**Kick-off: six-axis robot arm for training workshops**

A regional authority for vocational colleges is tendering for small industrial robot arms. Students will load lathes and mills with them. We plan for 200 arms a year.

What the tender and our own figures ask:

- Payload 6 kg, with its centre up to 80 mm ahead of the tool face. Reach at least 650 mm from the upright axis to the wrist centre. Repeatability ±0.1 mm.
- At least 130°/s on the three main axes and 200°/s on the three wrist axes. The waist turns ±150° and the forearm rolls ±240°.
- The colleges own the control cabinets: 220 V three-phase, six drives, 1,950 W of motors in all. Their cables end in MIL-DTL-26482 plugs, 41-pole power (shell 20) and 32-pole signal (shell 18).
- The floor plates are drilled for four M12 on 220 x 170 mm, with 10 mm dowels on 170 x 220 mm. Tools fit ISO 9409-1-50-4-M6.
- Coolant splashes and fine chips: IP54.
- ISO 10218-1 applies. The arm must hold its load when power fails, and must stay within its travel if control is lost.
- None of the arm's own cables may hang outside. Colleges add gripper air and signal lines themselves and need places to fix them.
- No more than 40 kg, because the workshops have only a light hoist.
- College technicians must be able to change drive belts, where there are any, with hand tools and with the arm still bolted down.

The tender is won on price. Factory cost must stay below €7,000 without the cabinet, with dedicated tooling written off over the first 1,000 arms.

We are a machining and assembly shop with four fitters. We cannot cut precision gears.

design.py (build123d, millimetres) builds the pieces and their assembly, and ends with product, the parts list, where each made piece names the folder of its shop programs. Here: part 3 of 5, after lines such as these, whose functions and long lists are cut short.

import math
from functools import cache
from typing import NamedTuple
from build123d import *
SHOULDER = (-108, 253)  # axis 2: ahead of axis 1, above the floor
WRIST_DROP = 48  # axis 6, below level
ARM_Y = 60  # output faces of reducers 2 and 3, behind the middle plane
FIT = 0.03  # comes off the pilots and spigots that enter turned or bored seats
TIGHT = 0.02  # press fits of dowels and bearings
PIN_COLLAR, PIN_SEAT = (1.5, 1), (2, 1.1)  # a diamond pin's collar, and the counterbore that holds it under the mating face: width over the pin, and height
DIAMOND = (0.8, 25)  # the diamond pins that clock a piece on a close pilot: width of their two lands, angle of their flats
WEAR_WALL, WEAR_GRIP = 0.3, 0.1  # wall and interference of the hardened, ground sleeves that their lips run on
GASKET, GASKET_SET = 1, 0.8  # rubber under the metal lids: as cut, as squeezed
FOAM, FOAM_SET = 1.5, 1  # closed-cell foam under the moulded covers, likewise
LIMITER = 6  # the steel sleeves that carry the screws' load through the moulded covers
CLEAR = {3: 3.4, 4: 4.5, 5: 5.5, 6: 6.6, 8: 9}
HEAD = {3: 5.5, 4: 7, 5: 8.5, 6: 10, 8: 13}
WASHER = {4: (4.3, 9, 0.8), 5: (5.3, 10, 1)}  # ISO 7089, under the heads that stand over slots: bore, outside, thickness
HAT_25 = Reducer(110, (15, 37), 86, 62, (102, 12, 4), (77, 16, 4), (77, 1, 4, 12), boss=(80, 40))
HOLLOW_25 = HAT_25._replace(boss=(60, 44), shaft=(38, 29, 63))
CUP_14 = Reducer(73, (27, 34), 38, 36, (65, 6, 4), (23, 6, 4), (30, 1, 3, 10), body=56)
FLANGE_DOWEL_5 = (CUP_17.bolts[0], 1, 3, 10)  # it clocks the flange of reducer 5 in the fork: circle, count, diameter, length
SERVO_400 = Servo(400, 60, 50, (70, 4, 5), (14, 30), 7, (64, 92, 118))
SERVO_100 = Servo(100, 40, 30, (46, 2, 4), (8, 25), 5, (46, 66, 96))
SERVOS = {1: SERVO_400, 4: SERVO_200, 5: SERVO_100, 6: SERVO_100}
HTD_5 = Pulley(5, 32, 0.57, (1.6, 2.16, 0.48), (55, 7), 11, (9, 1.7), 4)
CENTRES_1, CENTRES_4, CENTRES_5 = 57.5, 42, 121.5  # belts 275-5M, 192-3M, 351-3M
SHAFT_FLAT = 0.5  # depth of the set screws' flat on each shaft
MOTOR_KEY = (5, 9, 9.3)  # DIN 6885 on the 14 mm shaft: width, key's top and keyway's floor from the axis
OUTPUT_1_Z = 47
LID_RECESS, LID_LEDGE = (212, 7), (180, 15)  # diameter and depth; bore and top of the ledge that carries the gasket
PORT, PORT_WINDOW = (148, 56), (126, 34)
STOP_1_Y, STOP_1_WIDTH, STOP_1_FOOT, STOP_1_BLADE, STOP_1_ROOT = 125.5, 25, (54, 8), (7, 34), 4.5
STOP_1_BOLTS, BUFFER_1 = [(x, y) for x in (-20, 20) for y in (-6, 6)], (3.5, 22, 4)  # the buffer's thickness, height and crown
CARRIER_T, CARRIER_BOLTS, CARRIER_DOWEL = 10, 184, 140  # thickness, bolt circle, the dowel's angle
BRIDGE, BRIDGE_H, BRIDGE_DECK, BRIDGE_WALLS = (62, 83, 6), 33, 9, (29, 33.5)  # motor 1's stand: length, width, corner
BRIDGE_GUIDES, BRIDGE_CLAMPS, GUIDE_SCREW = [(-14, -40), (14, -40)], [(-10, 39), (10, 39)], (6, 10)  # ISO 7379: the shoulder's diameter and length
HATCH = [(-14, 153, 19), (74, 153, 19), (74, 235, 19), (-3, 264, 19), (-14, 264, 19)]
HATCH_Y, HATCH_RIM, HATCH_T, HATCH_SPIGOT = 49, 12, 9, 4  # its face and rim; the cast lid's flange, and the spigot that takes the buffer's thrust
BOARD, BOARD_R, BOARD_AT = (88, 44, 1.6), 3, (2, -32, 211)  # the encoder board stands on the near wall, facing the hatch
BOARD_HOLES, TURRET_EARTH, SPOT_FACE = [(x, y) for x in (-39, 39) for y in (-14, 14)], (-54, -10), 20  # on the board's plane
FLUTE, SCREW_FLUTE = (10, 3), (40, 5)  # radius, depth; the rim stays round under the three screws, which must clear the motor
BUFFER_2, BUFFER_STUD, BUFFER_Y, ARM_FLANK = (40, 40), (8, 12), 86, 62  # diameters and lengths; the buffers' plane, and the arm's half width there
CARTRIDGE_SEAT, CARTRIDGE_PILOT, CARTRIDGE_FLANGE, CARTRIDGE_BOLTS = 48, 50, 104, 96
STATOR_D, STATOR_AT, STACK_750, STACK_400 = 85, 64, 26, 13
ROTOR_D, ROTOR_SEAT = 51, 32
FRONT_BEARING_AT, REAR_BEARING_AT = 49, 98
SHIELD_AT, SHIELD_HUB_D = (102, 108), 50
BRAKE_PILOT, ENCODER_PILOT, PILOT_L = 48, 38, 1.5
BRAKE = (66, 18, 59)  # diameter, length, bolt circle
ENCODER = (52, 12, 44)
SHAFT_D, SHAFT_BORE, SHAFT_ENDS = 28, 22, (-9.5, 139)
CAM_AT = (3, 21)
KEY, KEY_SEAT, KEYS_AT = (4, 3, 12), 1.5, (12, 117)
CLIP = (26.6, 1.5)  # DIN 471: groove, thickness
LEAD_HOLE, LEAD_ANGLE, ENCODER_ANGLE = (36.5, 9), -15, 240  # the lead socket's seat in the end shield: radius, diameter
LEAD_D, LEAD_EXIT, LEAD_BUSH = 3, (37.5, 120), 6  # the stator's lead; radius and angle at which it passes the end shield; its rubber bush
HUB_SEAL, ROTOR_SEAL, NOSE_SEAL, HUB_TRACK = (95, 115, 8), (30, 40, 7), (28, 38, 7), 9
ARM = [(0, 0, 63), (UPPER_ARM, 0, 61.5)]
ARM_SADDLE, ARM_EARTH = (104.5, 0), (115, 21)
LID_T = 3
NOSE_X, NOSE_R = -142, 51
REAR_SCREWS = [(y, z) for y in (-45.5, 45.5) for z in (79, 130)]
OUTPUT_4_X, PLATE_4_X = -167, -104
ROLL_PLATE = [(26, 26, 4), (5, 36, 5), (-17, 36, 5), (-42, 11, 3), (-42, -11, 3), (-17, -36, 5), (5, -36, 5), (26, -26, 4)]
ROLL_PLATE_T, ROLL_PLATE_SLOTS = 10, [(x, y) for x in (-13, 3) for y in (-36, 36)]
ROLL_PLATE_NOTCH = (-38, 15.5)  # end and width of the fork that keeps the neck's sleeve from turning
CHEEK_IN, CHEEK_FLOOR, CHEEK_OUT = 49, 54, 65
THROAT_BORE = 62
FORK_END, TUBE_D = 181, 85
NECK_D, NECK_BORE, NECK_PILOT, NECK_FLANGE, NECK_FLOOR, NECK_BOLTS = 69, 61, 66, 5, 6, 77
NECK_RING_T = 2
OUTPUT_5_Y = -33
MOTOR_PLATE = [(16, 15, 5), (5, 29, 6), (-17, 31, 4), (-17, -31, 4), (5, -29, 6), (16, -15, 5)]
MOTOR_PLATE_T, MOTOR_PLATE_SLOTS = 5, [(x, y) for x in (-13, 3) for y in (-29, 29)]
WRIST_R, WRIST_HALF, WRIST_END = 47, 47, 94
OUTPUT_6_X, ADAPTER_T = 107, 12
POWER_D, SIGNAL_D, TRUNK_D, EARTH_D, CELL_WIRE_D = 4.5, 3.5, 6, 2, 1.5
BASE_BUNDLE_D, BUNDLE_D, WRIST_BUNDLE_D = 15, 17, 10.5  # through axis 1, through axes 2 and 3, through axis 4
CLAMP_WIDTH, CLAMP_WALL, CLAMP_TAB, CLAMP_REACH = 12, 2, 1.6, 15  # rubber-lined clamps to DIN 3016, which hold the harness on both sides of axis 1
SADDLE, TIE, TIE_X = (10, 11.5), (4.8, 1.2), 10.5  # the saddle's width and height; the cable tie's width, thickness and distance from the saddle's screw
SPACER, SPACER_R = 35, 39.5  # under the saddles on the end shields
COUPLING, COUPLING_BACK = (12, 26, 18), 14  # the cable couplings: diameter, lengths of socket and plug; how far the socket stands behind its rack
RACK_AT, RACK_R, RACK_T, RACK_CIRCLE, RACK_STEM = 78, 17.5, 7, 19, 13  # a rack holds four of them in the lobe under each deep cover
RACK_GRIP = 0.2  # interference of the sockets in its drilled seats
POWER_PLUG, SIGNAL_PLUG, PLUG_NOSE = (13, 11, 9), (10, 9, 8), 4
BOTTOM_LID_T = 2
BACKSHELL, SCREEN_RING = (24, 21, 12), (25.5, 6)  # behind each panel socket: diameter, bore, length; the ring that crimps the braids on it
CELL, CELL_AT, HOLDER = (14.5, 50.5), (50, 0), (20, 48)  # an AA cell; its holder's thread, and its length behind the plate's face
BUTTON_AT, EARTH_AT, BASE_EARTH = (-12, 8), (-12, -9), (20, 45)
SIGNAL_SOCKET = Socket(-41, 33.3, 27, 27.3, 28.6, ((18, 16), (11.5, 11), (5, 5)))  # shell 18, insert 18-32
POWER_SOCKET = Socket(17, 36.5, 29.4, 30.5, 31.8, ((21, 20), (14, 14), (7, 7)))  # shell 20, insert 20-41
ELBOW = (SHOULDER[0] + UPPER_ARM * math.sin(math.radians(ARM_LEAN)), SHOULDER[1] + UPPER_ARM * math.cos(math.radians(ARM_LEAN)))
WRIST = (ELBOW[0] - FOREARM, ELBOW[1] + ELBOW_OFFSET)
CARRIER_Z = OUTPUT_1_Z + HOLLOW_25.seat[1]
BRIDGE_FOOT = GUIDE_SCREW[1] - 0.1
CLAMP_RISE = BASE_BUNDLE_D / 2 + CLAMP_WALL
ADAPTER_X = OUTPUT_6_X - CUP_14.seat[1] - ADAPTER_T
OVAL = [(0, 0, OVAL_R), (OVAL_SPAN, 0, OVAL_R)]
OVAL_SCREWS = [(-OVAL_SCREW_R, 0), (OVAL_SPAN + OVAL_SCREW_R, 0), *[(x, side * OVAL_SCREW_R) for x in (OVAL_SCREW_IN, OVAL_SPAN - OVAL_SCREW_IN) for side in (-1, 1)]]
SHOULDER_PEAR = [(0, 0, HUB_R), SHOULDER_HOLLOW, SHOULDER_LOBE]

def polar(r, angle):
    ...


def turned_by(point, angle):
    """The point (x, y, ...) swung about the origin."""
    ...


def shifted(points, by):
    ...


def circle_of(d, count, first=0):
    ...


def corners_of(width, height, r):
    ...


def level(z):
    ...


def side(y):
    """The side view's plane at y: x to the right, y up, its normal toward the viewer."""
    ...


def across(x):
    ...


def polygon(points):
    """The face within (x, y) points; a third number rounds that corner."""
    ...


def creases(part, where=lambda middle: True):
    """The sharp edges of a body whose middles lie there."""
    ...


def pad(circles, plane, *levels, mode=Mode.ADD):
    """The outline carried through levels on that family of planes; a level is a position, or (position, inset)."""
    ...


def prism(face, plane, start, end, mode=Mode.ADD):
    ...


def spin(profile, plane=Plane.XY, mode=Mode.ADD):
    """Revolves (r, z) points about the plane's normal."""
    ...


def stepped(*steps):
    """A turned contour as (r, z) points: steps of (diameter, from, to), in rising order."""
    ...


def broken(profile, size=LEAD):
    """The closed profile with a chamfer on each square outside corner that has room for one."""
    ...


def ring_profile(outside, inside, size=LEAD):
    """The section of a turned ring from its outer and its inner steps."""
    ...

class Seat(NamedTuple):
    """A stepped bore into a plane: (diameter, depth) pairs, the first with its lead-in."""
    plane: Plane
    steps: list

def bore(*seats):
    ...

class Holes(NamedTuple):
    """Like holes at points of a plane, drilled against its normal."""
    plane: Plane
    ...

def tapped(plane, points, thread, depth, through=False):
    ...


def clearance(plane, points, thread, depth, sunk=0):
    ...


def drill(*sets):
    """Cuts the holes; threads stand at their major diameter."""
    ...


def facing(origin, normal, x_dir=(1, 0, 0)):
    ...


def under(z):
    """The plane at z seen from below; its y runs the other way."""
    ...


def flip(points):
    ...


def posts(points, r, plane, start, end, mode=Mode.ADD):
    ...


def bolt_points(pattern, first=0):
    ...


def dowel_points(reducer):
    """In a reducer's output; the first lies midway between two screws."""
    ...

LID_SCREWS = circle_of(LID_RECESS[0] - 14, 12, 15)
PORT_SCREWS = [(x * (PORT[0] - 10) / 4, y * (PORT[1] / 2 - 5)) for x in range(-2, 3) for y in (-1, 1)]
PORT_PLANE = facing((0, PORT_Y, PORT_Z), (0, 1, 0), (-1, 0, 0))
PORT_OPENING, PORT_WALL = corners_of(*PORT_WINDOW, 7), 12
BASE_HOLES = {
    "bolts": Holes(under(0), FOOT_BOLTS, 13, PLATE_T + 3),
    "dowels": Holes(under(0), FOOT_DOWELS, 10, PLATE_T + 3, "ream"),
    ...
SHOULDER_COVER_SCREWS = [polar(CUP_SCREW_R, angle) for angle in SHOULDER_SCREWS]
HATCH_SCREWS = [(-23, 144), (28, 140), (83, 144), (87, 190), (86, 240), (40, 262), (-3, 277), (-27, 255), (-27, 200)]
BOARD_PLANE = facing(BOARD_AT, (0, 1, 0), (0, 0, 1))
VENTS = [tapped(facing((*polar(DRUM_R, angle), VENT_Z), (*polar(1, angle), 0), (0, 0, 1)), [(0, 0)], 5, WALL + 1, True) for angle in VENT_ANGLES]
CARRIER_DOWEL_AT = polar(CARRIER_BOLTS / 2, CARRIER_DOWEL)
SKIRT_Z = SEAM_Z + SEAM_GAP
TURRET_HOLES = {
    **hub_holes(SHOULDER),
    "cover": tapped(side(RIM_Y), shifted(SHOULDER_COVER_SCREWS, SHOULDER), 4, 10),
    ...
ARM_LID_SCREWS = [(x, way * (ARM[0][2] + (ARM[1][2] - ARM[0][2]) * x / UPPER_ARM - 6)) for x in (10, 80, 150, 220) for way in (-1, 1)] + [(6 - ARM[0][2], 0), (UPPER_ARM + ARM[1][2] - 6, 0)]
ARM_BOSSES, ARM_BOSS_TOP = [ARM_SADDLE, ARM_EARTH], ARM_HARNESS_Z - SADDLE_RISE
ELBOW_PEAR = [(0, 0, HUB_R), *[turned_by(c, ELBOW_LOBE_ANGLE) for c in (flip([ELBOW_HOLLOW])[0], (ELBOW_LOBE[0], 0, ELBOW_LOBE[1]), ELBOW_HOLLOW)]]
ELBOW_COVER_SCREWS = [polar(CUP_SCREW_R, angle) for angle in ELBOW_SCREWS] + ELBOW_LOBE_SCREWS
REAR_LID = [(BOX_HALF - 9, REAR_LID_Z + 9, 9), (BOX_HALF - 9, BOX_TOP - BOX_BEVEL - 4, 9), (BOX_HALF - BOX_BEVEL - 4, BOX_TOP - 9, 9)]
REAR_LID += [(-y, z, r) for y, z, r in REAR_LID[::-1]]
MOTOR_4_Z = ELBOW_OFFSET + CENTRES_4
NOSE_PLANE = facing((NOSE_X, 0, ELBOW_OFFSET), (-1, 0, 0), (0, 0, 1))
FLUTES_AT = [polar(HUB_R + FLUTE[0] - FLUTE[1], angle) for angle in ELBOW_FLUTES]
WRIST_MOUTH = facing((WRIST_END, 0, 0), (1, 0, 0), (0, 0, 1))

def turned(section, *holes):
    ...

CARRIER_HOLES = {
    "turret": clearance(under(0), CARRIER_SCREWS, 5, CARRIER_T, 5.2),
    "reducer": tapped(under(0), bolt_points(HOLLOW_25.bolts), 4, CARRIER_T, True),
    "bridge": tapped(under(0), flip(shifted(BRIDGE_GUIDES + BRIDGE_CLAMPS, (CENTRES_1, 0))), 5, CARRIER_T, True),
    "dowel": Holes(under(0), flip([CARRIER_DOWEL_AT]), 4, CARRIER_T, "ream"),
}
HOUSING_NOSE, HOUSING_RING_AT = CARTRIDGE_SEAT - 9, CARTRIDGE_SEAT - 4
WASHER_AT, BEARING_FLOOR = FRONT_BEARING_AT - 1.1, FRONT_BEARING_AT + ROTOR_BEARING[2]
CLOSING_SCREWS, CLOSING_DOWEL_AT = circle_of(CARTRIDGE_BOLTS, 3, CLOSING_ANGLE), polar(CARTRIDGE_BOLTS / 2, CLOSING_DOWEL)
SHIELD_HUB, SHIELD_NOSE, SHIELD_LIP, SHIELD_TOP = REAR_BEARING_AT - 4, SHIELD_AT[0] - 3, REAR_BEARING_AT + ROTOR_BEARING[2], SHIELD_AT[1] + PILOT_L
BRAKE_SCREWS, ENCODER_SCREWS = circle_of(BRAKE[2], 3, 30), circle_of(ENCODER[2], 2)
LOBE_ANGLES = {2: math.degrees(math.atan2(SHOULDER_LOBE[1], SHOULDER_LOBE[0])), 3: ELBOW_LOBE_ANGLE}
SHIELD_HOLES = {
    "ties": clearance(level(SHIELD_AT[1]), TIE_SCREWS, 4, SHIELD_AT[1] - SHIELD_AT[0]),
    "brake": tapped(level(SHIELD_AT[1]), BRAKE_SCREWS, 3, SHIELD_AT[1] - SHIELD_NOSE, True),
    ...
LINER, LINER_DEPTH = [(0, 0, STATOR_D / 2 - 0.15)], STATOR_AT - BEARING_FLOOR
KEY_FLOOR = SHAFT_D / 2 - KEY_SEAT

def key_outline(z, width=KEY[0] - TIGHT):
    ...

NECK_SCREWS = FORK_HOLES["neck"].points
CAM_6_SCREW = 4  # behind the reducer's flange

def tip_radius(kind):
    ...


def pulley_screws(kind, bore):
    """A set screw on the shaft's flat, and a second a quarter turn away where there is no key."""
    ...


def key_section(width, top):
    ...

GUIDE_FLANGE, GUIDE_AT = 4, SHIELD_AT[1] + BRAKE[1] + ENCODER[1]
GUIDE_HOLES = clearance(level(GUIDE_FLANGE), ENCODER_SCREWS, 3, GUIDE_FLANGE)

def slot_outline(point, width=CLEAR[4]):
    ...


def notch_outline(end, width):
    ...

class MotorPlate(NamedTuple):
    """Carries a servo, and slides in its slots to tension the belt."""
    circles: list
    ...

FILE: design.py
PLATES = {4: MotorPlate(ROLL_PLATE, ROLL_PLATE_T, ROLL_PLATE_SLOTS, SERVOS[4], ROLL_PLATE_NOTCH), 5: MotorPlate(MOTOR_PLATE, MOTOR_PLATE_T, MOTOR_PLATE_SLOTS, SERVOS[5])}
BRIDGE_SEAT = Seat(level(BRIDGE_H), [(SERVO_400.pilot, BRIDGE_DECK + 1)])
BRIDGE_Y = BRIDGE_GUIDES[0][1] + (GUIDE_SCREW[0] + BRIDGE[1]) / 2
BRIDGE_OUTLINE, BRIDGE_SLOTS = shifted(corners_of(*BRIDGE), (0, BRIDGE_Y)), [slot_outline(point, CLEAR[5]) for point in BRIDGE_CLAMPS]
BRIDGE_HOLES = {"motor": tapped(level(BRIDGE_H), bolt_points(SERVO_400.bolts, 45), 5, BRIDGE_DECK, True)}


@cache
def make_motor_bridge():
    inner, outer = BRIDGE_WALLS
    with BuildPart() as bridge:
        pad(BRIDGE_OUTLINE, level, 0, BRIDGE_H)
        prism(polygon([(-inner, 0), (inner, 0), (inner, BRIDGE_H - BRIDGE_DECK), (-inner, BRIDGE_H - BRIDGE_DECK)]), across, -50, 50, Mode.SUBTRACT)
        for way in (-1, 1):
            prism(polygon([(way * outer, BRIDGE_FOOT), (way * 60, BRIDGE_FOOT), (way * 60, BRIDGE_H), (way * outer, BRIDGE_H)]), across, -50, 50, Mode.SUBTRACT)
        for slot in BRIDGE_SLOTS:
            pad(slot, level, 0, BRIDGE_FOOT, mode=Mode.SUBTRACT)
        bore(BRIDGE_SEAT)
        drill(*BRIDGE_HOLES.values())
    return bridge.part


def motor_plate(kind):
    with BuildPart() as plate:
        pad(kind.circles, level, 0, kind.thickness)
        for point in kind.slots:
            pad(slot_outline(point), level, 0, kind.thickness, mode=Mode.SUBTRACT)
        if kind.notch:
            pad(notch_outline(*kind.notch), level, 0, kind.thickness, mode=Mode.SUBTRACT)
        bore(kind.seat)
        drill(kind.taps)
    return plate.part


@cache
def make_roll_motor_plate():
    return motor_plate(PLATES[4])


@cache
def make_motor_plate():
    return motor_plate(PLATES[5])


# The stop of axis 1: its foot lies along x on y = 0, and its width along z
STOP_1_SIDE = [(STOP_1_FOOT[0] / 2 - 1, 1, 1), (STOP_1_FOOT[0] / 2 - 1, STOP_1_FOOT[1] - 1, 1), (STOP_1_BLADE[0] / 2 + STOP_1_ROOT, STOP_1_FOOT[1] + STOP_1_ROOT, -STOP_1_ROOT), (STOP_1_BLADE[0] / 2 - 2, STOP_1_BLADE[1] - 2, 2)]
WAIST_STOP = STOP_1_SIDE + [(-x, y, r) for x, y, r in STOP_1_SIDE[::-1]]
STOP_1_HOLES = clearance(facing((0, STOP_1_FOOT[1], STOP_1_WIDTH / 2), (0, 1, 0)), STOP_1_BOLTS, 6, STOP_1_FOOT[1])


@cache
def make_waist_stop():
    with BuildPart() as stop:
        pad(WAIST_STOP, level, 0, STOP_1_WIDTH)
        drill(STOP_1_HOLES)
    return stop.part


SADDLE_FLOOR, TIE_SLOT = 4.5, (3, 4.5)  # under the screw's head; bottom and top of the tie's slot

@cache
def make_tie_saddle():
    """The harness lies along x on top, and a cable tie goes through the slot."""
    width, height = SADDLE
    with BuildPart() as saddle:
        pad([(0, 0, width / 2), (TIE_X + 3, -width / 2 + 2, 2), (TIE_X + 3, width / 2 - 2, 2)], level, 0, height)
        fillet(saddle.edges().group_by(Axis.Z)[-1], 0.6)
        with Locations((TIE_X, 0, sum(TIE_SLOT) / 2)):
            Box(TIE[0] + 0.6, 2 * width, TIE_SLOT[1] - TIE_SLOT[0], mode=Mode.SUBTRACT)
        drill(clearance(level(height), [(0, 0)], 4, height, height - SADDLE_FLOOR))
    return saddle.part


RACK_SEATS = shifted(circle_of(RACK_CIRCLE, 4, 45), (RACK_AT, 0))
RACK_HOLES = Holes(level(RACK_T), RACK_SEATS, COUPLING[0] - RACK_GRIP, RACK_T)
RACK_SCREW = clearance(level(RACK_T), [(CARTRIDGE_BOLTS / 2, 0)], 3, RACK_T)


@cache
def make_coupling_rack():
    """z = 0 on the end shield, x along the lobe. One screw holds its stem, whose forked end lies round the saddle's spacer."""
    half = RACK_STEM / 2
    with BuildPart() as rack:
        prism(polygon([(SPACER_R - 2, -half, 1), (RACK_AT, -half), (RACK_AT, half), (SPACER_R - 2, half, 1)]), level, 0, RACK_T)
        pad([(RACK_AT, 0, RACK_R)], level, 0, RACK_T)
        fillet(creases(rack.part, lambda at: 1 < at.Z < RACK_T - 1), 3)
        pad(notch_outline(SPACER_R, 8.5), level, 0, RACK_T, mode=Mode.SUBTRACT)
        drill(RACK_HOLES, RACK_SCREW)
    return rack.part


# ================================================================ flat pieces: lids, plates, gaskets, board
def flat_piece(circles, thickness, *holes):
    """A cut outline with holes given as (points, diameter)."""
    with BuildPart() as piece:
        pad(circles, level, 0, thickness)
        for points, d in holes:
            posts(points, d / 2, level, 0, thickness, Mode.SUBTRACT)
    return piece.part


def gasket(circles, width, screws, thickness=GASKET, hole=CLEAR[4], scallops=()):
    """A rim of that width, with an eye round each screw"""
    with BuildPart() as window:
        pad(circles, level, (0, width), (thickness, width))
        for point, r in [(point, 5.5) for point in screws] + [(point, FLUTE[0] + width) for point in scallops]:
            posts([point], r, level, 0, thickness, Mode.SUBTRACT)
    with BuildPart() as rim:
        add(flat_piece(circles, thickness, (screws, hole), *[([point], 2 * FLUTE[0]) for point in scallops]))
        add(window.part, mode=Mode.SUBTRACT)
    return rim.part


def cover_gasket(circles, screws, scallops=()):
    return gasket(circles, 5, screws, FOAM, LIMITER + 0.1, scallops)


BOTTOM_LID = [(0, 0, LID_RECESS[0] / 2 - 0.5)]
PORT_OUTLINE = corners_of(*PORT, 6)
SOCKETS = SIGNAL_SOCKET, POWER_SOCKET


def socket_screws(kind):
    return circle_of(kind.bolts * math.sqrt(2), 4, 45)


PORT_HOLES = {
    "sockets": tapped(level(LID_T), [p for kind in SOCKETS for p in shifted(socket_screws(kind), (kind.x, 0))], 3, LID_T, True),
    "earth": tapped(level(LID_T), [EARTH_AT], 4, LID_T, True),
}


@cache
def make_arm_lid():
    return flat_piece(ARM, LID_T, (ARM_LID_SCREWS, CLEAR[4]))


@cache
def make_bottom_lid():
    return flat_piece(BOTTOM_LID, BOTTOM_LID_T, (LID_SCREWS, CLEAR[4]))


@cache
def port_blank():
    return flat_piece(PORT_OUTLINE, LID_T, (PORT_SCREWS, CLEAR[4]), *[([(kind.x, 0)], kind.barrel + 0.7) for kind in SOCKETS], ([BUTTON_AT], 8.4), ([CELL_AT], HOLDER[0] + 0.5))


@cache
def make_connector_plate():
    with BuildPart() as plate:
        add(port_blank())
        drill(*PORT_HOLES.values())
    return plate.part


@cache
def make_neck_washer():
    """Spreads the load of the neck's screws."""
    return flat_piece([(0, 0, TUBE_D / 2 + 0.5)], NECK_RING_T, ([(0, 0)], NECK_D + 0.4), (NECK_SCREWS, CLEAR[4]))


@cache
def make_encoder_board():
    return flat_piece(corners_of(*BOARD[:2], BOARD_R), BOARD[2], (BOARD_HOLES, 3.2))


@cache
def make_shoulder_gasket():
    return cover_gasket(SHOULDER_PEAR, SHOULDER_COVER_SCREWS)


@cache
def make_elbow_gasket():
    return cover_gasket(ELBOW_PEAR, ELBOW_COVER_SCREWS, FLUTES_AT)


@cache
def make_oval_gasket():
    return cover_gasket(OVAL, OVAL_SCREWS)


@cache
def make_rear_gasket():
    return cover_gasket(REAR_LID, REAR_SCREWS)


@cache
def make_arm_gasket():
    return gasket(ARM, 5, ARM_LID_SCREWS)


@cache
def make_hatch_gasket():
    return gasket(HATCH, HATCH_RIM - 2, HATCH_SCREWS)


@cache
def make_bottom_gasket():
    return gasket(BOTTOM_LID, 12.5, LID_SCREWS)


@cache
def make_port_gasket():
    with BuildPart() as rim:
        add(flat_piece(PORT_OUTLINE, GASKET, (PORT_SCREWS, CLEAR[4])))
        pad(PORT_OPENING, level, (0, -1), (GASKET, -1), mode=Mode.SUBTRACT)
    return rim.part


# ================================================================ bought parts, drawn simply to their catalogue sizes
PLAY = 0.05  # between the moving and the fixed parts of a bought unit
KEY_SIZE = {3: 2.5, 4: 3, 5: 4, 6: 5, 8: 6}


def screw(d, length, head, socket, key):
    tip = min(0.12 * d, 0.6)
    with BuildPart() as piece:
        spin([(0, -length), (d / 2 - tip, -length), (d / 2, tip - length), (d / 2, 0), *head, (0, head[-1][1] if head else 0)])
        prism(polygon(circle_of(key / math.cos(math.pi / 6), 6)), level, *socket, Mode.SUBTRACT)
    return piece.part


@cache
def cap_screw(d, length):  # ISO 4762
    r = HEAD[d] / 2
    return screw(d, length, [(r, 0), (r, 0.9 * d), (0.9 * r, d)], (0.45 * d, d), KEY_SIZE[d])


@cache
def button_screw(d, length):  # ISO 7380
    r, height = {4: 3.8, 5: 4.75}[d], 0.55 * d
    return screw(d, length, [(r, 0), (r, 0.15 * height), (0.9 * r, 0.4 * height), (0.45 * r, height)], (0.3 * height, height), KEY_SIZE[d - 1])


@cache
def set_screw(d, length):  # ISO 4026
    return screw(d, length, [], (-2, 0), d / 2)


GUIDE_THREAD = (5, 9.5)


@cache
def shoulder_screw():  # ISO 7379; z = 0 at the shoulder's foot
    r, top = GUIDE_SCREW[0] / 2 - 0.01, GUIDE_SCREW[1]
    return screw(*GUIDE_THREAD, [(r, 0), (r, top), (5, top), (5, top + 4), (4.5, top + 4.5)], (top + 2, top + 4.5), 3)


@cache
def ring(bore, outside, width, start=0):
    return turned(stepped((outside, start, start + width)) + stepped((bore, start, start + width))[::-1])


@cache
def dowel(d, length):  # ISO 2338, ISO 8734
    return turned(broken([(0, 0), *stepped((d, 0, length)), (0, length)], d / 10))


@cache
def diamond_pin(d, length):
    """Its round shank is pressed in up to the collar, below z = 0. The head bears on two lands across y, and is relieved along x."""
    (land, angle), half, lead = DIAMOND, length / 2, d / 10
    apex = land / 2 + d / 2 * math.tan(math.radians(angle))
    with BuildPart() as pin:
        spin(broken([(0, -half), *stepped((d, -half, 0), (d - TIGHT, 0, half)), (0, half)], lead))
        posts([(0, 0)], (d + PIN_COLLAR[0]) / 2, level, -PIN_SEAT[1], PIN_COLLAR[1] - PIN_SEAT[1])
        for way in (-1, 1):
            prism(polygon([(way * x, y) for x, y in ((apex, 0), (land / 2, d / 2), (d, d), (d, -d), (land / 2, -d / 2))]), level, 0, half, Mode.SUBTRACT)
    return pin.part


@cache
def nut(d, flats, height):
    with BuildPart() as piece:
        prism(polygon(circle_of(flats / math.cos(math.pi / 6), 6)), level, 0, height)
        posts([(0, 0)], d / 2, level, 0, height, Mode.SUBTRACT)
    return piece.part


@cache
def o_ring(bore, cord=1.5):
    with BuildPart() as piece:
        Torus((bore + cord) / 2, cord / 2)
    return piece.part


@cache
def lip_seal(shaft, outside, width, sleeve=0):
    """Its lip points along +z; sleeve is the wall of the wear sleeve that it is stretched over."""
    r, out = shaft / 2 + sleeve, outside / 2
    return turned([(r + 1, 0), (out - 0.4, 0), (out, 0.4), (out, width), (out - 1.4, width), (out - 1.4, 1.6), (r + 2.2, 1.6), (r + 2.2, width - 1), (r + 1, width - 1), (r - 0.2, width - 2.6), (r + 1, 2.4)])


@cache
def wear_sleeve(shaft, length):
    """z = 0 against its shoulder; the lip comes over the other end."""
    r, out = (shaft - WEAR_GRIP) / 2, shaft / 2 + WEAR_WALL
    return turned([(r, 0), (out, 0), (out, length - 0.5), (r + 0.1, length), (r, length)])


@cache
def throat_cap():
    r = THROAT_BORE / 2
    return turned([(0, 0), (r, 0), (r, 6.5), (r - 0.5, 7), (r - 1.8, 7), (r - 1.8, 1.5), (0, 1.5)])


@cache
def bearing_rings(bore, outside, width):
    split = bore + 0.32 * (outside - bore)
    track = lambda r: [(r, 0), (r, width / 2 - 1.5), (r + 1.5, width / 2), (r, width / 2 + 1.5), (r, width)]
    return turned([(bore / 2, width), (bore / 2, 0), *track(split / 2)]), turned([(outside / 2, width), (outside / 2, 0), *track(split / 2 + PLAY)])


@cache
def circlip(bore, outside):
    with BuildPart() as piece:
        add(ring(bore, outside, CLIP[1]))
        prism(polygon([(-outside, -2), (0, -2), (0, 2), (-outside, 2)]), level, 0, CLIP[1], Mode.SUBTRACT)
    return piece.part


@cache
def waist_buffer():
    """A U-section that straddles the stop's blade; it lies as the stop does."""
    (blade, top), (thickness, height, crown) = STOP_1_BLADE, BUFFER_1
    half = [(blade / 2, top), (blade / 2, top + crown - height), (blade / 2 + thickness, top + crown - height, 2), (blade / 2 + thickness, top + crown, 4)]
    with BuildPart() as piece:
        prism(polygon(half + [(-x, *rest) for x, *rest in half[::-1]]), level, 0, STOP_1_WIDTH)
    return piece.part


@cache
def shoulder_buffer():
    """z = 0 under its steel foot, from which the stud stands."""
    (d, length), (stud, reach) = BUFFER_2, BUFFER_STUD
    return turned([(0, -reach), *stepped((stud, -reach, 0)), (d / 2, 0), (d / 2, length, 3), (0, length)])


@cache
def grommet(size, holes, pairs):
    """It grips so many pairs of a motor cable and an encoder cable, that far from its axis."""
    with BuildPart() as piece:
        pad([(0, 0, size[0] / 2 + 0.2)], level, 0, size[1])
        for first, d in ((0, POWER_D), (180 / pairs, SIGNAL_D)):
            posts(circle_of(2 * holes, pairs, first), d / 2, level, 0, size[1], Mode.SUBTRACT)
    return piece.part


@cache
def lead_bush():
    """z = 0 on the end shield."""
    inside = SHIELD_NOSE - SHIELD_AT[1]
    return turned(ring_profile([(LEAD_BUSH + 0.3, inside, 0), (LEAD_BUSH + 2, 0, 1.5)], [(LEAD_D, inside, 1.5)], 0.3))


@cache
def harness_clamp():
    """z = 0 under its tab, the origin at its screw; the bundle runs along y."""
    ends = -CLAMP_WIDTH / 2, CLAMP_WIDTH / 2
    with BuildPart() as piece:
        pad([(-CLAMP_REACH, CLAMP_RISE, CLAMP_RISE)], side, *ends)
        prism(polygon([(-CLAMP_REACH, 0), (5.5, 0), (5.5, CLAMP_TAB), (-CLAMP_REACH, CLAMP_TAB)]), side, *ends)
        pad([(-CLAMP_REACH, CLAMP_RISE, BASE_BUNDLE_D / 2)], side, *ends, mode=Mode.SUBTRACT)
        drill(clearance(level(CLAMP_TAB), [(0, 0)], 5, CLAMP_TAB))
    return piece.part


@cache
def shaft_key():
    with BuildPart() as piece:
        pad(key_outline(0, KEY[0]), across, KEY_FLOOR, KEY_FLOOR + KEY[1])
    return piece.part


def keyway(start, end):
    prism(key_section(KEY[0], KEY_FLOOR + KEY[1] + 0.2), level, start, end, Mode.SUBTRACT)


def shaft_flat(d, start, end):
    prism(polygon([(-d, d / 2 - SHAFT_FLAT), (d, d / 2 - SHAFT_FLAT), (d, d), (-d, d)]), level, start, end, Mode.SUBTRACT)


@cache
def belt(kind, centres):
    """Its back, on the pulleys' tips; the teeth are left off"""
    wheels = [(0, 0, tip_radius(kind)), (centres, 0, tip_radius(kind))]
    with BuildPart() as band:
        pad(wheels, level, *[((kind.face + way * kind.belt[0]) / 2, -kind.belt[1]) for way in (-1, 1)])
        pad(wheels, level, 0, kind.face, mode=Mode.SUBTRACT)
    return band.part


# ---------------------------------------------------------------- strain wave reducers; z = 0 on the output face
OUTPUT_RING, FLANGE_RING, CUP_RING = 66, 84, 50  # bores of the O-rings in the reducers' faces


def output_taps(kind):
    return tapped(under(0), bolt_points(kind.taps), kind.taps[2], {HAT_25.flange: 11.5, CUP_14.flange: 10}.get(kind.flange, 8))


def output_dowels(kind):
    return Holes(under(0), flip(dowel_points(kind)), kind.dowels[2], kind.dowels[3] / 2 + 1, "ream", False)


def flange_holes(kind):
    return clearance(under(kind.seat[0]), bolt_points(kind.bolts, 180 / kind.bolts[1] if kind.bolts[1] < 12 else 0), kind.bolts[2], kind.seat[1] - kind.seat[0])


def face_groove(bore, z, way):
    spin([(bore / 2 - 0.2, z), (bore / 2 + 1.8, z), (bore / 2 + 1.8, z + way * 1.15), (bore / 2 - 0.2, z + way * 1.15)], mode=Mode.SUBTRACT)


def raceway(r, z):
    """The vee of the crossed roller bearing, toward +z."""
    return [(r, z - 2), (r + 2, z), (r, z + 2)]


def input_cover(kind, back):
    r = kind.shaft[0] / 2 + PLAY if kind.shaft else kind.boss[0] / 2 - 5
    return [(kind.boss[0] / 2 - FIT / 2, kind.seat[1]), (kind.boss[0] / 2 - FIT / 2, kind.boss[1]), (r, kind.boss[1]), (r, back)]


@cache
def hat_reducer(kind):
    """Flexspline with the outer race, circular spline with the inner race, and wave generator."""
    (front, back), cup, race, rim = kind.seat, kind.cup / 2, kind.output / 2 + 1, kind.flange / 2 - FIT / 2
    middle = (front + back - 4) / 2
    with BuildPart() as flexspline:
        spin([(race + PLAY, front), (rim, front), (rim, back), *input_cover(kind, back - 2.2), (cup - 0.8, back - 2.2),
              (cup - 0.8, 3), (cup - PLAY, 3), (cup - PLAY, back - 3), (race + PLAY, back - 3), *raceway(race + PLAY, middle)[::-1]])
        drill(flange_holes(kind))
        if not kind.shaft:
            face_groove(FLANGE_RING, back, -1)
    with BuildPart() as output:
        mouth = [(cup, 2.5), (kind.shaft[0] / 2 + PLAY, 2.5), (kind.shaft[0] / 2 + PLAY, 0)] if kind.shaft else [(cup, 0)]
        spin([(kind.output / 2 - FIT / 2, 0), (kind.output / 2 - FIT / 2, front), (race, front), *raceway(race, middle), (race, back - 4), (cup + 2, back - 4), (cup + 2, 13), (cup, 13), *mouth])
        drill(output_taps(kind), output_dowels(kind))
        if not kind.shaft:
            face_groove(OUTPUT_RING, 0, 1)
    with BuildPart() as generator:
        cam = 2 * (cup - 0.8 - PLAY)
        if kind.shaft:
            d, bore, end = kind.shaft
            spin(ring_profile([(d - FIT, 0.5, 3), (cam, 3, 12), (d - FIT, 12, end)], [(bore, 0.5, end)]))
            shaft_flat(d, kind.boss[1] + 0.5, end)
        else:
            spin(ring_profile([(cam, CAM_AT[0], 13), (SHAFT_D + 10, 13, CAM_AT[1])], [(SHAFT_D, *CAM_AT)]))
            keyway(*CAM_AT)
    return flexspline.part, output.part, generator.part


CAM_6_TAP = Holes(facing((8, 0, CUP_14.seat[1] + CAM_6_SCREW), (1, 0, 0), (0, 1, 0)), [(0, 0)], 3, 5, "tap")


@cache
def cup_reducer(kind):
    """Circular spline with the outer race, flexspline with the output, and wave generator."""
    (front, back), cup, race, rim = kind.seat, kind.cup / 2, kind.output / 2 + 1, kind.flange / 2 - FIT / 2
    lip = back - 1.5
    with BuildPart() as housing:
        cover = [*input_cover(kind, back - 1), (cup, back - 1)] if kind.shaft else [(cup, back)]
        spin([(race + PLAY, 3), (kind.body / 2 - FIT / 2, 3), (kind.body / 2 - FIT / 2, front), (rim, front), (rim, back), *cover, (cup, back - 9), (race + PLAY, back - 9), *raceway(race + PLAY, 8)[::-1]])
        drill(flange_holes(kind))
        if kind.shaft:
            drill(Holes(under(front), bolt_points(FLANGE_DOWEL_5), FLANGE_DOWEL_5[2], back - front, "ream"))
        else:
            face_groove(CUP_RING, back, -1)
    with BuildPart() as output:
        spin([(0, 0), (kind.output / 2 - FIT / 2, 0), (kind.output / 2 - FIT / 2, 3), (race, 3), *raceway(race, 8), (race, 13), (cup - PLAY, 13), (cup - PLAY, lip), (cup - 0.8, lip), (cup - 0.8, 14), (0, 14)])
        drill(output_taps(kind), output_dowels(kind))
    with BuildPart() as generator:
        cam = 2 * (cup - 0.8 - PLAY)
        if kind.shaft:
            d, _, end = kind.shaft
            spin([(0, lip - 7), *stepped((cam, lip - 7, lip), (d - FIT, lip, end)), (0, end)])
            shaft_flat(d, kind.boss[1] + 0.5, end)
        else:
            spin(ring_profile([(cam, lip - 7, lip), (16, lip, back + 7)], [(SERVO_100.shaft[0], lip - 7, back + 7)]))
            drill(CAM_6_TAP)
    return housing.part, output.part, generator.part


# ---------------------------------------------------------------- motors and plugs
def plug_nose(size, grip=0):
    """One corner is cut off: the plug's key."""
    x, y = size[0] / 2 - 1.5 + grip, size[1] / 2 - 1.5 + grip
    return polygon([(x, y - 2), (x - 2, y), (-x, y), (-x, -y), (x, -y)])


@cache
def plug(size):
    """z = 0 at the socket's mouth."""
    with BuildPart() as piece:
        pad(corners_of(*size[:2], 1), level, 0, size[2])
        prism(plug_nose(size, TIGHT), level, -PLUG_NOSE, 0)
    return piece.part


def socket(size, plane):
    prism(plug_nose(size), plane.offset, -PLUG_NOSE, 1, Mode.SUBTRACT)


@cache
def coupling():
    """The socket, whose collar lies behind the rack at z = 0, and the plug in it."""
    d, length, plug_length = COUPLING
    mouth = length - COUPLING_BACK
    with BuildPart() as fixed:
        spin(broken([(0, -COUPLING_BACK), *stepped((d, -COUPLING_BACK, -2), (d + 1, -2, 0), (d, 0, mouth)), (0, mouth)]))
        socket(SIGNAL_PLUG, level(mouth))
    with BuildPart() as free:
        spin(broken([(0, mouth), *stepped((d, mouth, mouth + plug_length)), (0, mouth + plug_length)]))
        prism(plug_nose(SIGNAL_PLUG, TIGHT), level, mouth - PLUG_NOSE, mouth)
    return fixed.part, free.part


def servo_sockets(kind):
    """The mouths of the power socket and of the encoder socket."""
    return [facing((x, 0, -z), (1, 0, 0), (0, 0, 1)) for x, z in ((kind.square / 2, kind.ends[1] - 9), (0.4 * kind.square, kind.ends[1] + 6))]


def servo_bolts(kind):
    return clearance(under(-kind.flange), flip(bolt_points(kind.bolts, 45)), kind.bolts[2], kind.flange)


def servo_waist(kind):
    """Half the width of the frame's flanks, between the reliefs for its screws."""
    return kind.bolts[0] / 2 / math.sqrt(2) - HEAD[kind.bolts[2]] / 2 - 0.6


@cache
def servo(kind):
    """Frame with its stator, brake, encoder and rotor; z = 0 on the flange's face, the shaft along +z."""
    half, (d, reach), (frame_end, brake_end, cap_end) = kind.square / 2, kind.shaft, kind.ends
    waist, room = servo_waist(kind), 0.27 * kind.square
    cross = polygon([turned_by(p, 90 * k) for k in range(4) for p in ((half, waist), (waist, waist), (waist, half))])

    def hollow(start, end):
        posts([(0, 0)], d / 2 + PLAY, level, -cap_end + 6, 5, Mode.SUBTRACT)
        posts([(0, 0)], room, level, start, end, Mode.SUBTRACT)

    with BuildPart() as frame:
        pad(corners_of(kind.square, kind.square, 3), level, -kind.flange, 0)
        pad([(0, 0, kind.pilot / 2 - FIT / 2)], level, 0, 2.5)
        prism(cross, level, -frame_end, -kind.flange)
        hollow(6 - frame_end, -10)
        drill(servo_bolts(kind))
    with BuildPart() as brake:
        prism(cross, level, -brake_end, -frame_end)
        hollow(3 - brake_end, 8 - brake_end)
        socket(POWER_PLUG, servo_sockets(kind)[0])
    with BuildPart() as encoder:
        pad(corners_of(0.8 * kind.square, 0.8 * kind.square, 0.28 * kind.square), level, -cap_end, -brake_end)
        fillet(encoder.edges().group_by(Axis.Z)[0], 3)
        hollow(6 - cap_end, 12 - cap_end)
        socket(SIGNAL_PLUG, servo_sockets(kind)[1])
    with BuildPart() as rotor:
        disc, shaft = 2 * room - 1, d - FIT
        spin([(0, 8 - cap_end), *stepped((disc, 8 - cap_end, 10 - cap_end), (shaft, 10 - cap_end, 3.5 - brake_end), (disc, 3.5 - brake_end, 7.5 - brake_end), (shaft, 7.5 - brake_end, 6 + PLAY - frame_end),
                                         (disc, 6 + PLAY - frame_end, -10 - PLAY), (shaft, -10 - PLAY, reach)), (0, reach)])
        shaft_flat(d, 4, reach)
        if kind.shaft == SERVO_400.shaft:
            prism(key_section(MOTOR_KEY[0], -MOTOR_KEY[1]), level, reach - 20, reach - 2)
    return frame.part, brake.part, encoder.part, rotor.part


WINDING = 5  # how far the coils stand out of the stack


@cache
def frameless_motor(stack):
    """Stator and magnet rotor; z = 0 at the front of the stack."""
    bore = ROTOR_D + 1
    with BuildPart() as stator:
        spin(ring_profile([(STATOR_D - 0.05, 0, stack)], [(bore, 0, stack)]))
        with BuildSketch(level(-WINDING)):
            with PolarLocations((bore + STATOR_D) / 4 - 0.5, 12):
                RectangleRounded(12, 13, 3)
        extrude(amount=stack + 2 * WINDING)
    with BuildPart() as rotor:
        spin(ring_profile([(ROTOR_D, 0, stack + 1)], [(ROTOR_SEAT, 0, stack + 1)]))
        with BuildSketch():
            with PolarLocations(ROTOR_D / 2, 10):
                Rectangle(5, 1.5)
        extrude(amount=stack + 1, mode=Mode.SUBTRACT)
    return stator.part, rotor.part


BRAKE_TAPS = tapped(level(BRAKE[1]), ENCODER_SCREWS, 3, 5)
RECESS = PILOT_L + 0.1  # end shield, brake, encoder and sleeve guide are each centred on the one before


@cache
def hollow_brake():
    """Spring-applied: the coil body with its plates, and the disc on its keyed hub."""
    d, length, _ = BRAKE
    with BuildPart() as coil:
        spin(ring_profile([(d, 0, length)], [(BRAKE_PILOT, 0, RECESS), (SHAFT_D + 8 + 2 * PLAY, RECESS, 3 - PLAY), (d - 14, 3 - PLAY, 6 + PLAY), (SHAFT_D + 8 + 2 * PLAY, 6 + PLAY, length - RECESS),
                                             (ENCODER_PILOT, length - RECESS, length)]))
        drill(clearance(level(length), BRAKE_SCREWS, 3, length), BRAKE_TAPS)
    with BuildPart() as disc:
        spin(ring_profile([(SHAFT_D + 8, 1, 3), (d - 15, 3, 6), (SHAFT_D + 8, 6, length - 2)], [(SHAFT_D, 1, length - 2)]))
        keyway(0, length)
    return coil.part, disc.part


ENCODER_SOCKET = facing((*polar(ENCODER[0] / 2, ENCODER_ANGLE), ENCODER[1] / 2), (*polar(1, ENCODER_ANGLE), 0), (0, 0, 1))


@cache
def hollow_encoder():
    """The read head's case, and the code ring on the shaft."""
    d, length, _ = ENCODER
    with BuildPart() as head:
        spin(ring_profile([(ENCODER_PILOT - FIT, -PILOT_L, 0), (d, 0, length)],
                          [(SHAFT_D + 4 + 2 * PLAY, -PILOT_L, 3 - PLAY), (SHAFT_D + 10, 3 - PLAY, 6 + PLAY), (SHAFT_D + 4 + 2 * PLAY, 6 + PLAY, length - RECESS), (ENCODER_PILOT, length - RECESS, length)]))
        drill(clearance(level(length), ENCODER_SCREWS, 3, length))
        socket(SIGNAL_PLUG, ENCODER_SOCKET)
    return head.part, turned(ring_profile([(SHAFT_D + 4, 1, 3), (SHAFT_D + 9, 3, 6), (SHAFT_D + 4, 6, length)], [(SHAFT_D, 1, length)]))


LEAD_SOCKET_H, LEAD_SOCKET_OUT = 12, 3.5


@cache
def lead_socket():
    """Takes the leads of a frameless stator and of its brake through its flanks, outside the motor; z = 0 on the end shield."""
    with BuildPart() as piece:
        pad([(0, 0, LEAD_HOLE[1] / 2 + 0.02)], level, -8, 0)
        pad(shifted(corners_of(*POWER_PLUG[:2], 1), (LEAD_SOCKET_OUT, 0)), level, 0, LEAD_SOCKET_H)
        socket(POWER_PLUG, Plane((LEAD_SOCKET_OUT, 0, LEAD_SOCKET_H)))
    return piece.part


SOCKET_BACK = -14
BACKSHELL_END = SOCKET_BACK - BACKSHELL[2]


@cache
def panel_socket(kind):
    """A keyed bayonet socket with a square flange, and a backshell for the cables' braids; z = 0 on the plate."""
    mouth = kind.shell / 2 - 1.8
    with BuildPart() as piece:
        pad(corners_of(kind.flange, kind.flange, 3), level, 0, 3)
        spin([(0, SOCKET_BACK), *stepped((BACKSHELL[1], SOCKET_BACK, BACKSHELL_END), (BACKSHELL[0], BACKSHELL_END, SOCKET_BACK), (kind.barrel, SOCKET_BACK, 1), (kind.shell, 1, 15)),
              (mouth, 15), (mouth, 5), (0, 5)])
        pad(shifted(corners_of(2.5, 3, 0.5), (0, mouth - 0.2)), level, 5, 14)
        posts([point for pins in kind.pins for point in circle_of(*pins)], 0.5, level, 5, 11)
        drill(clearance(level(3), socket_screws(kind), 3, 3))
    return piece.part


@cache
def push_button():
    with BuildPart() as piece:
        spin([(0, -14), *stepped((6.5, -14, -10), (8, -10, 0), (11.5, 0, 2), (6, 2, 4)), (0, 4)])
        posts([(-2, 0), (2, 0)], 0.6, level, -19, -14)
    return piece.part


CAP_THREAD, CELL_FLOOR = 18, 3 - HOLDER[1]


@cache
def cell_holder():
    """A sealed panel holder for one AA cell, and its screw cap; z = 0 on the plate."""
    (d, length), top = HOLDER, CELL_FLOOR + CELL[1]
    with BuildPart() as body:
        spin([(0, -length), *stepped((d - 2, -length, -10), (d, -10, 0), (d + 4, 0, 3), (CAP_THREAD, 3, 9)), (CELL[0] / 2 + 0.2, 9), (CELL[0] / 2 + 0.2, CELL_FLOOR), (0, CELL_FLOOR)])
        posts([(-3, 0), (3, 0)], 0.6, level, -length - 5, -length)
    return body.part, turned(broken([(0, top), (4, top), (4, 9.5), (CAP_THREAD / 2, 9.5), (CAP_THREAD / 2, 3), *stepped((d + 3, 3, 13)), (0, 13)]))


@cache
def spacer():
    """Hexagonal, with an M4 stud below z = 0 and a tapped hole on top."""
    with BuildPart() as piece:
        add(nut(4, 7, SPACER))
        posts([(0, 0)], 2, level, -8, SPACER - 10)
    return piece.part


@cache
def saddle_tie(bundle):
    """Drawn tight round a bundle of that diameter and through the saddle's slot, with its head on top; its width lies along z."""
    width, thickness = TIE
    circles = [(0, SADDLE[1] + bundle / 2, bundle / 2), *[(way * SADDLE[0] / 2, TIE_SLOT[1] + 0.5, 0.5) for way in (-1, 1)]]
    with BuildPart() as tie:
        pad(circles, level, (-width / 2, -thickness), (width / 2, -thickness))
        pad(shifted(corners_of(6, 4, 1), (0, SADDLE[1] + bundle + 2.2)), level, -width / 2, width / 2)
        pad(circles, level, -width, width, mode=Mode.SUBTRACT)
    return tie.part


# ================================================================ the plan: where each copy stands, on which body, and how it gets there
PLACES, BODIES, JOINS = {}, {"base": []}, []
TURN_OVER, TURN_ROUND = Rot(180, 0, 0), Rot(0, 180, 0)

# The links' frames in the pose as drawn
AT_SHOULDER = Pos(SHOULDER[0], 0, SHOULDER[1])
AT_ARM = facing((SHOULDER[0], ARM_Y, SHOULDER[1]), (0, 1, 0), (ELBOW[0] - SHOULDER[0], 0, ELBOW[1] - SHOULDER[1])).location
AT_ELBOW = Pos(ELBOW[0], 0, ELBOW[1])
AT_FORK = Pos(WRIST[0], 0, WRIST[1])
AT_WRIST = AT_FORK * Rot(0, 180 - WRIST_DROP, 0)
AT_NOSE = AT_ELBOW * NOSE_PLANE.location
AT_NECK = AT_NOSE * Pos(0, 0, NOSE_X - OUTPUT_4_X)
AT_TOOL = AT_WRIST * WRIST_MOUTH.offset(OUTPUT_6_X - WRIST_END).location
AT_PORT = PORT_PLANE.offset(GASKET_SET).location
AT_BOTTOM = Pos(0, 0, LID_RECESS[1] - GASKET_SET - BOTTOM_LID_T)
AT_BOARD = BOARD_PLANE.location
AT_SLEEVE = AT_NECK * Pos(0, 0, NECK_FLOOR)

# The reducers' frames: on the output face, z toward the input
DRIVE = {1: Pos(0, 0, OUTPUT_1_Z), 2: AT_SHOULDER * side(ARM_Y).location, 3: AT_ELBOW * side(ARM_Y).location,
         4: AT_NECK * TURN_OVER, 5: AT_FORK * side(OUTPUT_5_Y).location, 6: AT_TOOL * TURN_OVER}

# The flange motors' frames: on the face, z along the shaft, x toward the sockets
MOTOR = {1: facing((CENTRES_1, 0, CARRIER_Z + CARRIER_T + BRIDGE_H), (0, 0, -1), (0, 1, 0)).location,
         4: AT_ELBOW * facing((PLATE_4_X + ROLL_PLATE_T, 0, MOTOR_4_Z), (-1, 0, 0), (0, -1, 0)).location,
         5: AT_FORK * facing((CENTRES_5, -CHEEK_FLOOR, 0), (0, -1, 0), (-1, 0, 0)).location,
         6: AT_WRIST * facing((ADAPTER_X, 0, 0), (1, 0, 0), (0, 1, 0)).location}
TEETH_AT = {1: 52, 4: 46.5, 5: 32.5}  # where each belt's track begins, from the reducer's output face
LEAD_SOCKET_AT = Rot(0, 0, LEAD_ANGLE) * Pos(LEAD_HOLE[0], 0, SHIELD_AT[1])
EARTHS = {"plate": AT_PORT * Pos(*EARTH_AT) * TURN_OVER, "base": BASE_HOLES["earth"].places()[0], "turret": TURRET_HOLES["earth"].places()[0], "upper arm": AT_ARM * Pos(*ARM_EARTH, ARM_BOSS_TOP)}
LOBE = {axis: DRIVE[axis] * Rot(0, 0, angle) * Pos(0, 0, SHIELD_AT[1]) for axis, angle in LOBE_ANGLES.items()}  # on the end shield, x along the lobe
ENCODER_AT = Pos(0, 0, SHIELD_AT[1] + BRAKE[1])

# Where the power plug and the encoder plug of each axis sit
PLUGS = {axis: [MOTOR[axis] * mouth.location for mouth in servo_sockets(SERVOS[axis])] for axis in MOTOR}
PLUGS |= {axis: [DRIVE[axis] * LEAD_SOCKET_AT * Pos(LEAD_SOCKET_OUT, 0, LEAD_SOCKET_H), DRIVE[axis] * ENCODER_AT * ENCODER_SOCKET.location] for axis in (2, 3)}


def spot(frame, x=0, y=0, z=0):
    return (frame * Pos(x, y, z)).position


def way(frame, x=0, y=0, z=1):
    return spot(frame, x, y, z) - spot(frame)


def listed(vector):
    return [round(v, 4) for v in vector]


def fit(piece, body, *places):
    """Enters copies of the piece on that body, and gives their names."""
    first = len(PLACES.setdefault(piece, [])) + 1
    PLACES[piece] += places
    names = [f"{piece}-{first + k}" for k in range(len(places))]
    BODIES.setdefault(body, []).extend(names)
    return names


def put(names, frame=None, z=1, travel=60):
    """A step that brings the copies in along the frame's z, from that side."""
    return {"put": names, "from": listed(way(frame, z=z)), "travel": travel} if frame else {"put": names}


def group(name, steps, frame, z=1, travel=150):
    return [{"group": name, "steps": steps}, put([f"@{name}"], frame, z, travel)]


def joined(names, other, how="press"):
    JOINS.extend([name, other, how] for name in names)
    return names


def screws(piece, body, frame, holes, grip=0):
    """A step that drives a screw at each hole; grip is what lies between the hole's mouth and the head."""
    places = [frame * at for at in holes.places(grip - (holes.counterbore[1] if holes.counterbore else 0))]
    return put(fit(piece, body, *places), places[0], travel=int(piece.rpartition("x")[2]) + 12)


def slot_screws(piece, size, body, frame, points, grip):
    """Steps for the screws that clamp a slotted plate, each on a washer that bridges its slot."""
    return [step for point in points for step in (put(fit(f"Washer M{size}", body, frame * Pos(*point, grip)), frame, travel=15),
                                                  screws(piece, body, frame, tapped(level(grip), [point], size, 0), WASHER[size][2]))]


def lid_screws(body, frame, holes):
    """A metal lid's screws; the first earths it, on a serrated washer that bites through the coat."""
    grip = GASKET_SET + LID_T
    return [*earth_steps(body, frame * holes.places(grip)[0], "Button screw M4x10"), screws("Button screw M4x10", body, frame, holes._replace(points=holes.points[1:]), grip)]


def cover(name, body, frame, foot, *sets):
    """Steps for a gasket, the moulded cover with its limiters, and sets of (screw, points); the frame lies on the machined rim."""
    seal, grip = fit(f"{name.split()[0]} gasket", body, frame), FOAM_SET + foot
    shell = fit(name, body, frame * Pos(0, 0, FOAM_SET))
    limiters = joined(fit(f"Limiter {LIMITER}x{grip}", body, *[frame * Pos(*p) for _, points in sets for p in points]), shell[0])
    return [put(seal, frame), *group(shell[0].lower(), [put(shell), put(limiters, frame, -1, 15)], frame, 1, 60),
            *[screws(screw, body, frame, tapped(level(0), points, 4, 0), grip) for screw, points in sets]]


def pulley_steps(piece, kind, bore, body, frame, z):
    """A pulley slid on from that side of its frame, and its one or two set screws."""
    steps, length = [put(fit(piece, body, frame), frame, z, 30)], 2 * kind.screw
    for holes, flat in zip(pulley_screws(kind, bore), (SHAFT_FLAT, FIT / 2)):
        at = frame * holes.places((bore - kind.hub[0]) / 2 - flat + length)[0]
        steps.append(put(fit(f"Set screw M{kind.screw}x{length}", body, at), at, travel=30))
    return steps


def servo_steps(axis, body, screw):
    kind = SERVOS[axis]
    parts = [fit(f"Servo {kind.watts} W {part}", f"rotor {axis}" if part == "rotor" else body, MOTOR[axis])[0] for part in ("frame", "brake", "encoder", "rotor")]
    return parts, [put(parts, MOTOR[axis], -1), screws(screw, body, MOTOR[axis], servo_bolts(kind))]


def reducer_parts(axis, flange_body, output_body, input_body, output_frame=None):
    flange, output = ("circular spline", "flexspline") if axis > 4 else ("flexspline", "circular spline")
    return [*fit(f"Reducer {axis} {flange}", flange_body, DRIVE[axis]), *fit(f"Reducer {axis} {output}", output_body, output_frame or DRIVE[axis]),
            *fit(f"Reducer {axis} wave generator", input_body, DRIVE[axis])]


def dowel_step(body, frame, point, size, into, z=1):
    """A dowel pressed half its length into a face, from that side of the frame."""
    return put(joined(fit("Dowel {}x{}".format(*size), body, frame * Pos(*point, -size[1] / 2)), into), frame, z, 25)


def diamond_step(body, frame, point, size, into):
    """A diamond pin pressed half its length into a face, with its relief toward the frame's origin, where the pilot or the way to its round mate lies."""
    at = frame * Pos(*point) * Rot(0, 0, math.degrees(math.atan2(point[1], point[0])))
    return put(joined(fit("Diamond pin {}x{}".format(*size), body, at), into), frame, travel=25)


def buffer_step(tap):
    [seat] = tap.places()
    return put(fit("Shoulder buffer", "turret", seat), seat, travel=BUFFER_STUD[1] + 3)


def wear_step(piece, body, frame, spigot):
    return put(joined(fit(piece, body, frame), spigot), frame, travel=25)


def clamp_steps(body, taps):
    """Each clamp is opened, laid round the harness, and drawn shut by its screw."""
    path = [listed(way(taps.plane.location, *move)) for move in ((0, 0, 20), (-5, 0, 0), (0, 0, 40))]
    return [{"put": fit("Harness clamp", body, *taps.places()), "path": path}, screws("Screw M5x12", body, Pos(), taps, CLAMP_TAB)]


def saddle_steps(body, frame, tie="Saddle tie"):
    saddle = fit("Tie saddle", body, frame)
    return [put(saddle, frame, travel=80), screws("Screw M4x12", body, frame, tapped(level(SADDLE_FLOOR), [(0, 0)], 4, 0)),
            {"put": joined(fit(tie, body, frame * across(TIE_X).location), saddle[0], "tie"), "in_place": "tied"}]


def rack_steps(axis, body, kinds):
    """The couplings' sockets are pressed into their rack up to their collars."""
    at = LOBE[axis]
    rack = fit("Coupling rack", body, at)
    sockets, plugs = [], []
    for kind, seat in zip(kinds, RACK_SEATS):
        sockets += joined(fit(f"{kind} coupling socket", body, at * Pos(*seat)), rack[0])
        plugs += joined(fit(f"{kind} coupling plug", body, at * Pos(*seat)), sockets[-1])
    return [*group(rack[0].lower(), [put(rack), put(sockets, at, -1, 20)], at, 1, 70), screws("Screw M3x12", body, at, RACK_SCREW), put(plugs, at, travel=40)]


def earth_steps(body, frame, screw="Bright screw M4x8"):
    """A screw locked by a serrated washer. The ring lugs under it are not drawn"""
    return [put(fit("Earth washer", body, frame), frame, travel=15), screws(screw, body, frame, tapped(level(0.8), [(0, 0)], 4, 0))]


def belt_step(axis, body):
    """The endless belt is laid over the first pulley's open end; the second pulley then enters it."""
    return put(fit(f"Belt {axis}", body, DRIVE[axis] * Pos(0, 0, TEETH_AT[axis])), DRIVE[axis], 1, 140 if axis == 4 else 30)


def plug_steps(axis, body, sockets, out=(0, 0, 0)):
    """Pushes on the power plug, then the encoder's; out is the hand's way to them."""
    steps = []
    for piece, at, part in zip(("Power plug", "Encoder plug"), PLUGS[axis], sockets):
        names = joined(fit(piece, body, at), part)
        steps.append({"put": names, "path": [listed(way(at, z=PLUG_NOSE + 0.3)), list(out)]} if any(out) else put(names, at, travel=50))
    return steps


UNITS = {}  # for each axis: the motor's fixed and moving part, the reducer's wave generator and output, and the belt drive


def turret_steps():
    """Drive 1 is built on its carrier, and goes into the turret from below."""
    drive, carrier = DRIVE[1], Pos(0, 0, CARRIER_Z)
    reducer = reducer_parts(1, "turret", "base", "input 1")
    steps = [put(reducer)]
    steps += pulley_steps("Base pulley", HTD_5, HOLLOW_25.shaft[0], "input 1", drive * Pos(0, 0, TEETH_AT[1] + HTD_5.face) * TURN_ROUND, -1)
    steps += [put(fit("Carrier", "turret", carrier), carrier), screws("Screw M4x30", "turret", drive, flange_holes(HOLLOW_25)), belt_step(1, "turret")]
    stand = carrier * Pos(CENTRES_1, 0, CARRIER_T)
    motor, motor_steps = servo_steps(1, "turret", "Screw M5x16")
    hang = spot(MOTOR[1]).Z - spot(drive, z=TEETH_AT[1]).Z
    steps += group("motor 1", [put(fit("Motor bridge", "turret", stand)), *motor_steps,
                               *pulley_steps("Base motor pulley", HTD_5, SERVO_400.shaft[0], "rotor 1", MOTOR[1] * Pos(0, 0, hang) * TURN_ROUND, -1)], stand)
    steps += [put(fit("Shoulder screw", "turret", *[stand * Pos(*p) for p in BRIDGE_GUIDES]), stand, travel=32), *slot_screws("Screw M5x20", 5, "turret", stand, BRIDGE_CLAMPS, BRIDGE_FOOT)]
    UNITS[1] = motor[0], motor[3], reducer[2], reducer[1], "Base motor pulley-1", "Base pulley-1"
    skirt = Pos(0, 0, SKIRT_Z)
    return [put(fit("Turret", "turret", Pos())), put(joined(fit("Dowel 4x12", "turret", carrier * Pos(*CARRIER_DOWEL_AT, CARRIER_T - 6)), "Turret-1"), carrier, -1),
            *group("drive 1", steps, drive, -1, 200), screws("Screw M5x16", "turret", carrier, CARRIER_HOLES["turret"]),
            put(joined(fit("Skirt seal", "turret", skirt), "Turret-1"), skirt, -1), *plug_steps(1, "turret", motor[1:3]),
            *[screws("Button screw M5x8", "turret", Pos(), vent) for vent in VENTS], buffer_step(TURRET_HOLES["buffer"])]


def cartridge_steps(axis, body, watts):
    """The hollow motor of axis 2 or 3, closed, phased and run on the bench. Both bearings are pressed on by their inner rings; their outer rings are slip fits.
    The stator's lead is fed through the end shield's bush before the magnets enter, and drawn straight as the motor closes; its socket follows outside."""
    drive, spun = DRIVE[axis], f"rotor {axis}"
    along = lambda w: drive * Pos(0, 0, w)
    housing, shaft = fit("Motor housing", body, drive), fit("Rotor shaft", spun, drive)
    stator = joined(fit(f"Stator {watts} W", body, along(STATOR_AT)), housing[0], "glue")
    rotor = joined(fit(f"Rotor {watts} W", spun, along(STATOR_AT)), shaft[0], "glue")
    front, rear = ([*joined(fit("Rotor bearing inner ring", spun, along(w)), shaft[0]), *fit("Rotor bearing outer ring", body, along(w))] for w in (FRONT_BEARING_AT, REAR_BEARING_AT))
    shield = fit("End shield", body, drive)
    brake, encoder = along(SHIELD_AT[1]), drive * ENCODER_AT
    lead, head = joined(fit("Lead socket", body, drive * LEAD_SOCKET_AT), shield[0]), fit("Hollow encoder head", body, encoder)
    UNITS[axis] = stator[0], rotor[0]
    front_liner = joined(fit("Winding liner", body, along(STATOR_AT) * Rot(0, 0, 15) * TURN_OVER), housing[0], "glue")
    rear_liner = joined(fit("Winding liner", body, along(SHIELD_NOSE - LINER_DEPTH)), shield[0], "glue")
    shield_steps = [put(shield), put(rear, drive, -1), {"put": fit("Bore snap ring", body, along(REAR_BEARING_AT - CLIP[1])), "in_place": "opened"}, put(rear_liner, drive, -1),
                    put(joined(fit("Lead bush", body, brake * Pos(*polar(*LEAD_EXIT))), shield[0]), drive)]
    rotor_steps = [put(shaft), put(rotor, drive, 1, 90), put(front, drive, -1, 70), *group(f"shield {axis}", shield_steps, drive, 1, 60),
                   {"put": fit("Shaft snap ring", spun, along(SHIELD_LIP)), "in_place": "opened"}]
    return [put(housing), put(joined(fit("Rotor seal", body, along(HOUSING_NOSE + ROTOR_SEAL[2]) * TURN_OVER), housing[0]), drive, -1),
            diamond_step(body, along(SHIELD_AT[0]), CLOSING_DOWEL_AT, (3, 10), housing[0]), put(front_liner, drive), put(stator, drive),
            put(fit("Wave washer", body, along(WASHER_AT)), drive), *group(f"rotor {axis}", rotor_steps, drive, 1, 120), screws("Screw M3x12", body, drive, SHIELD_HOLES["housing"]), put(lead, drive),
            {"put": joined(fit("Shaft key", spun, *[along(w) for w in KEYS_AT]), shaft[0]), "from": listed(way(drive, 1, 0, 0)), "travel": 50},
            put(fit("Hollow brake coil", body, brake) + fit("Hollow brake disc", spun, brake), drive), screws("Screw M3x25", body, brake, tapped(level(BRAKE[1]), BRAKE_SCREWS, 3, 0)),
            put(head + joined(fit("Hollow encoder ring", spun, encoder), shaft[0], "glue"), drive),
            put(fit("Sleeve guide", body, along(GUIDE_AT)), drive), screws("Screw M3x20", body, along(GUIDE_AT), GUIDE_HOLES),
            *plug_steps(axis, body, (lead[0], head[0])),
            {"put": fit("Housing O-ring", body, along(HOUSING_RING_AT)), "in_place": "opened"}]
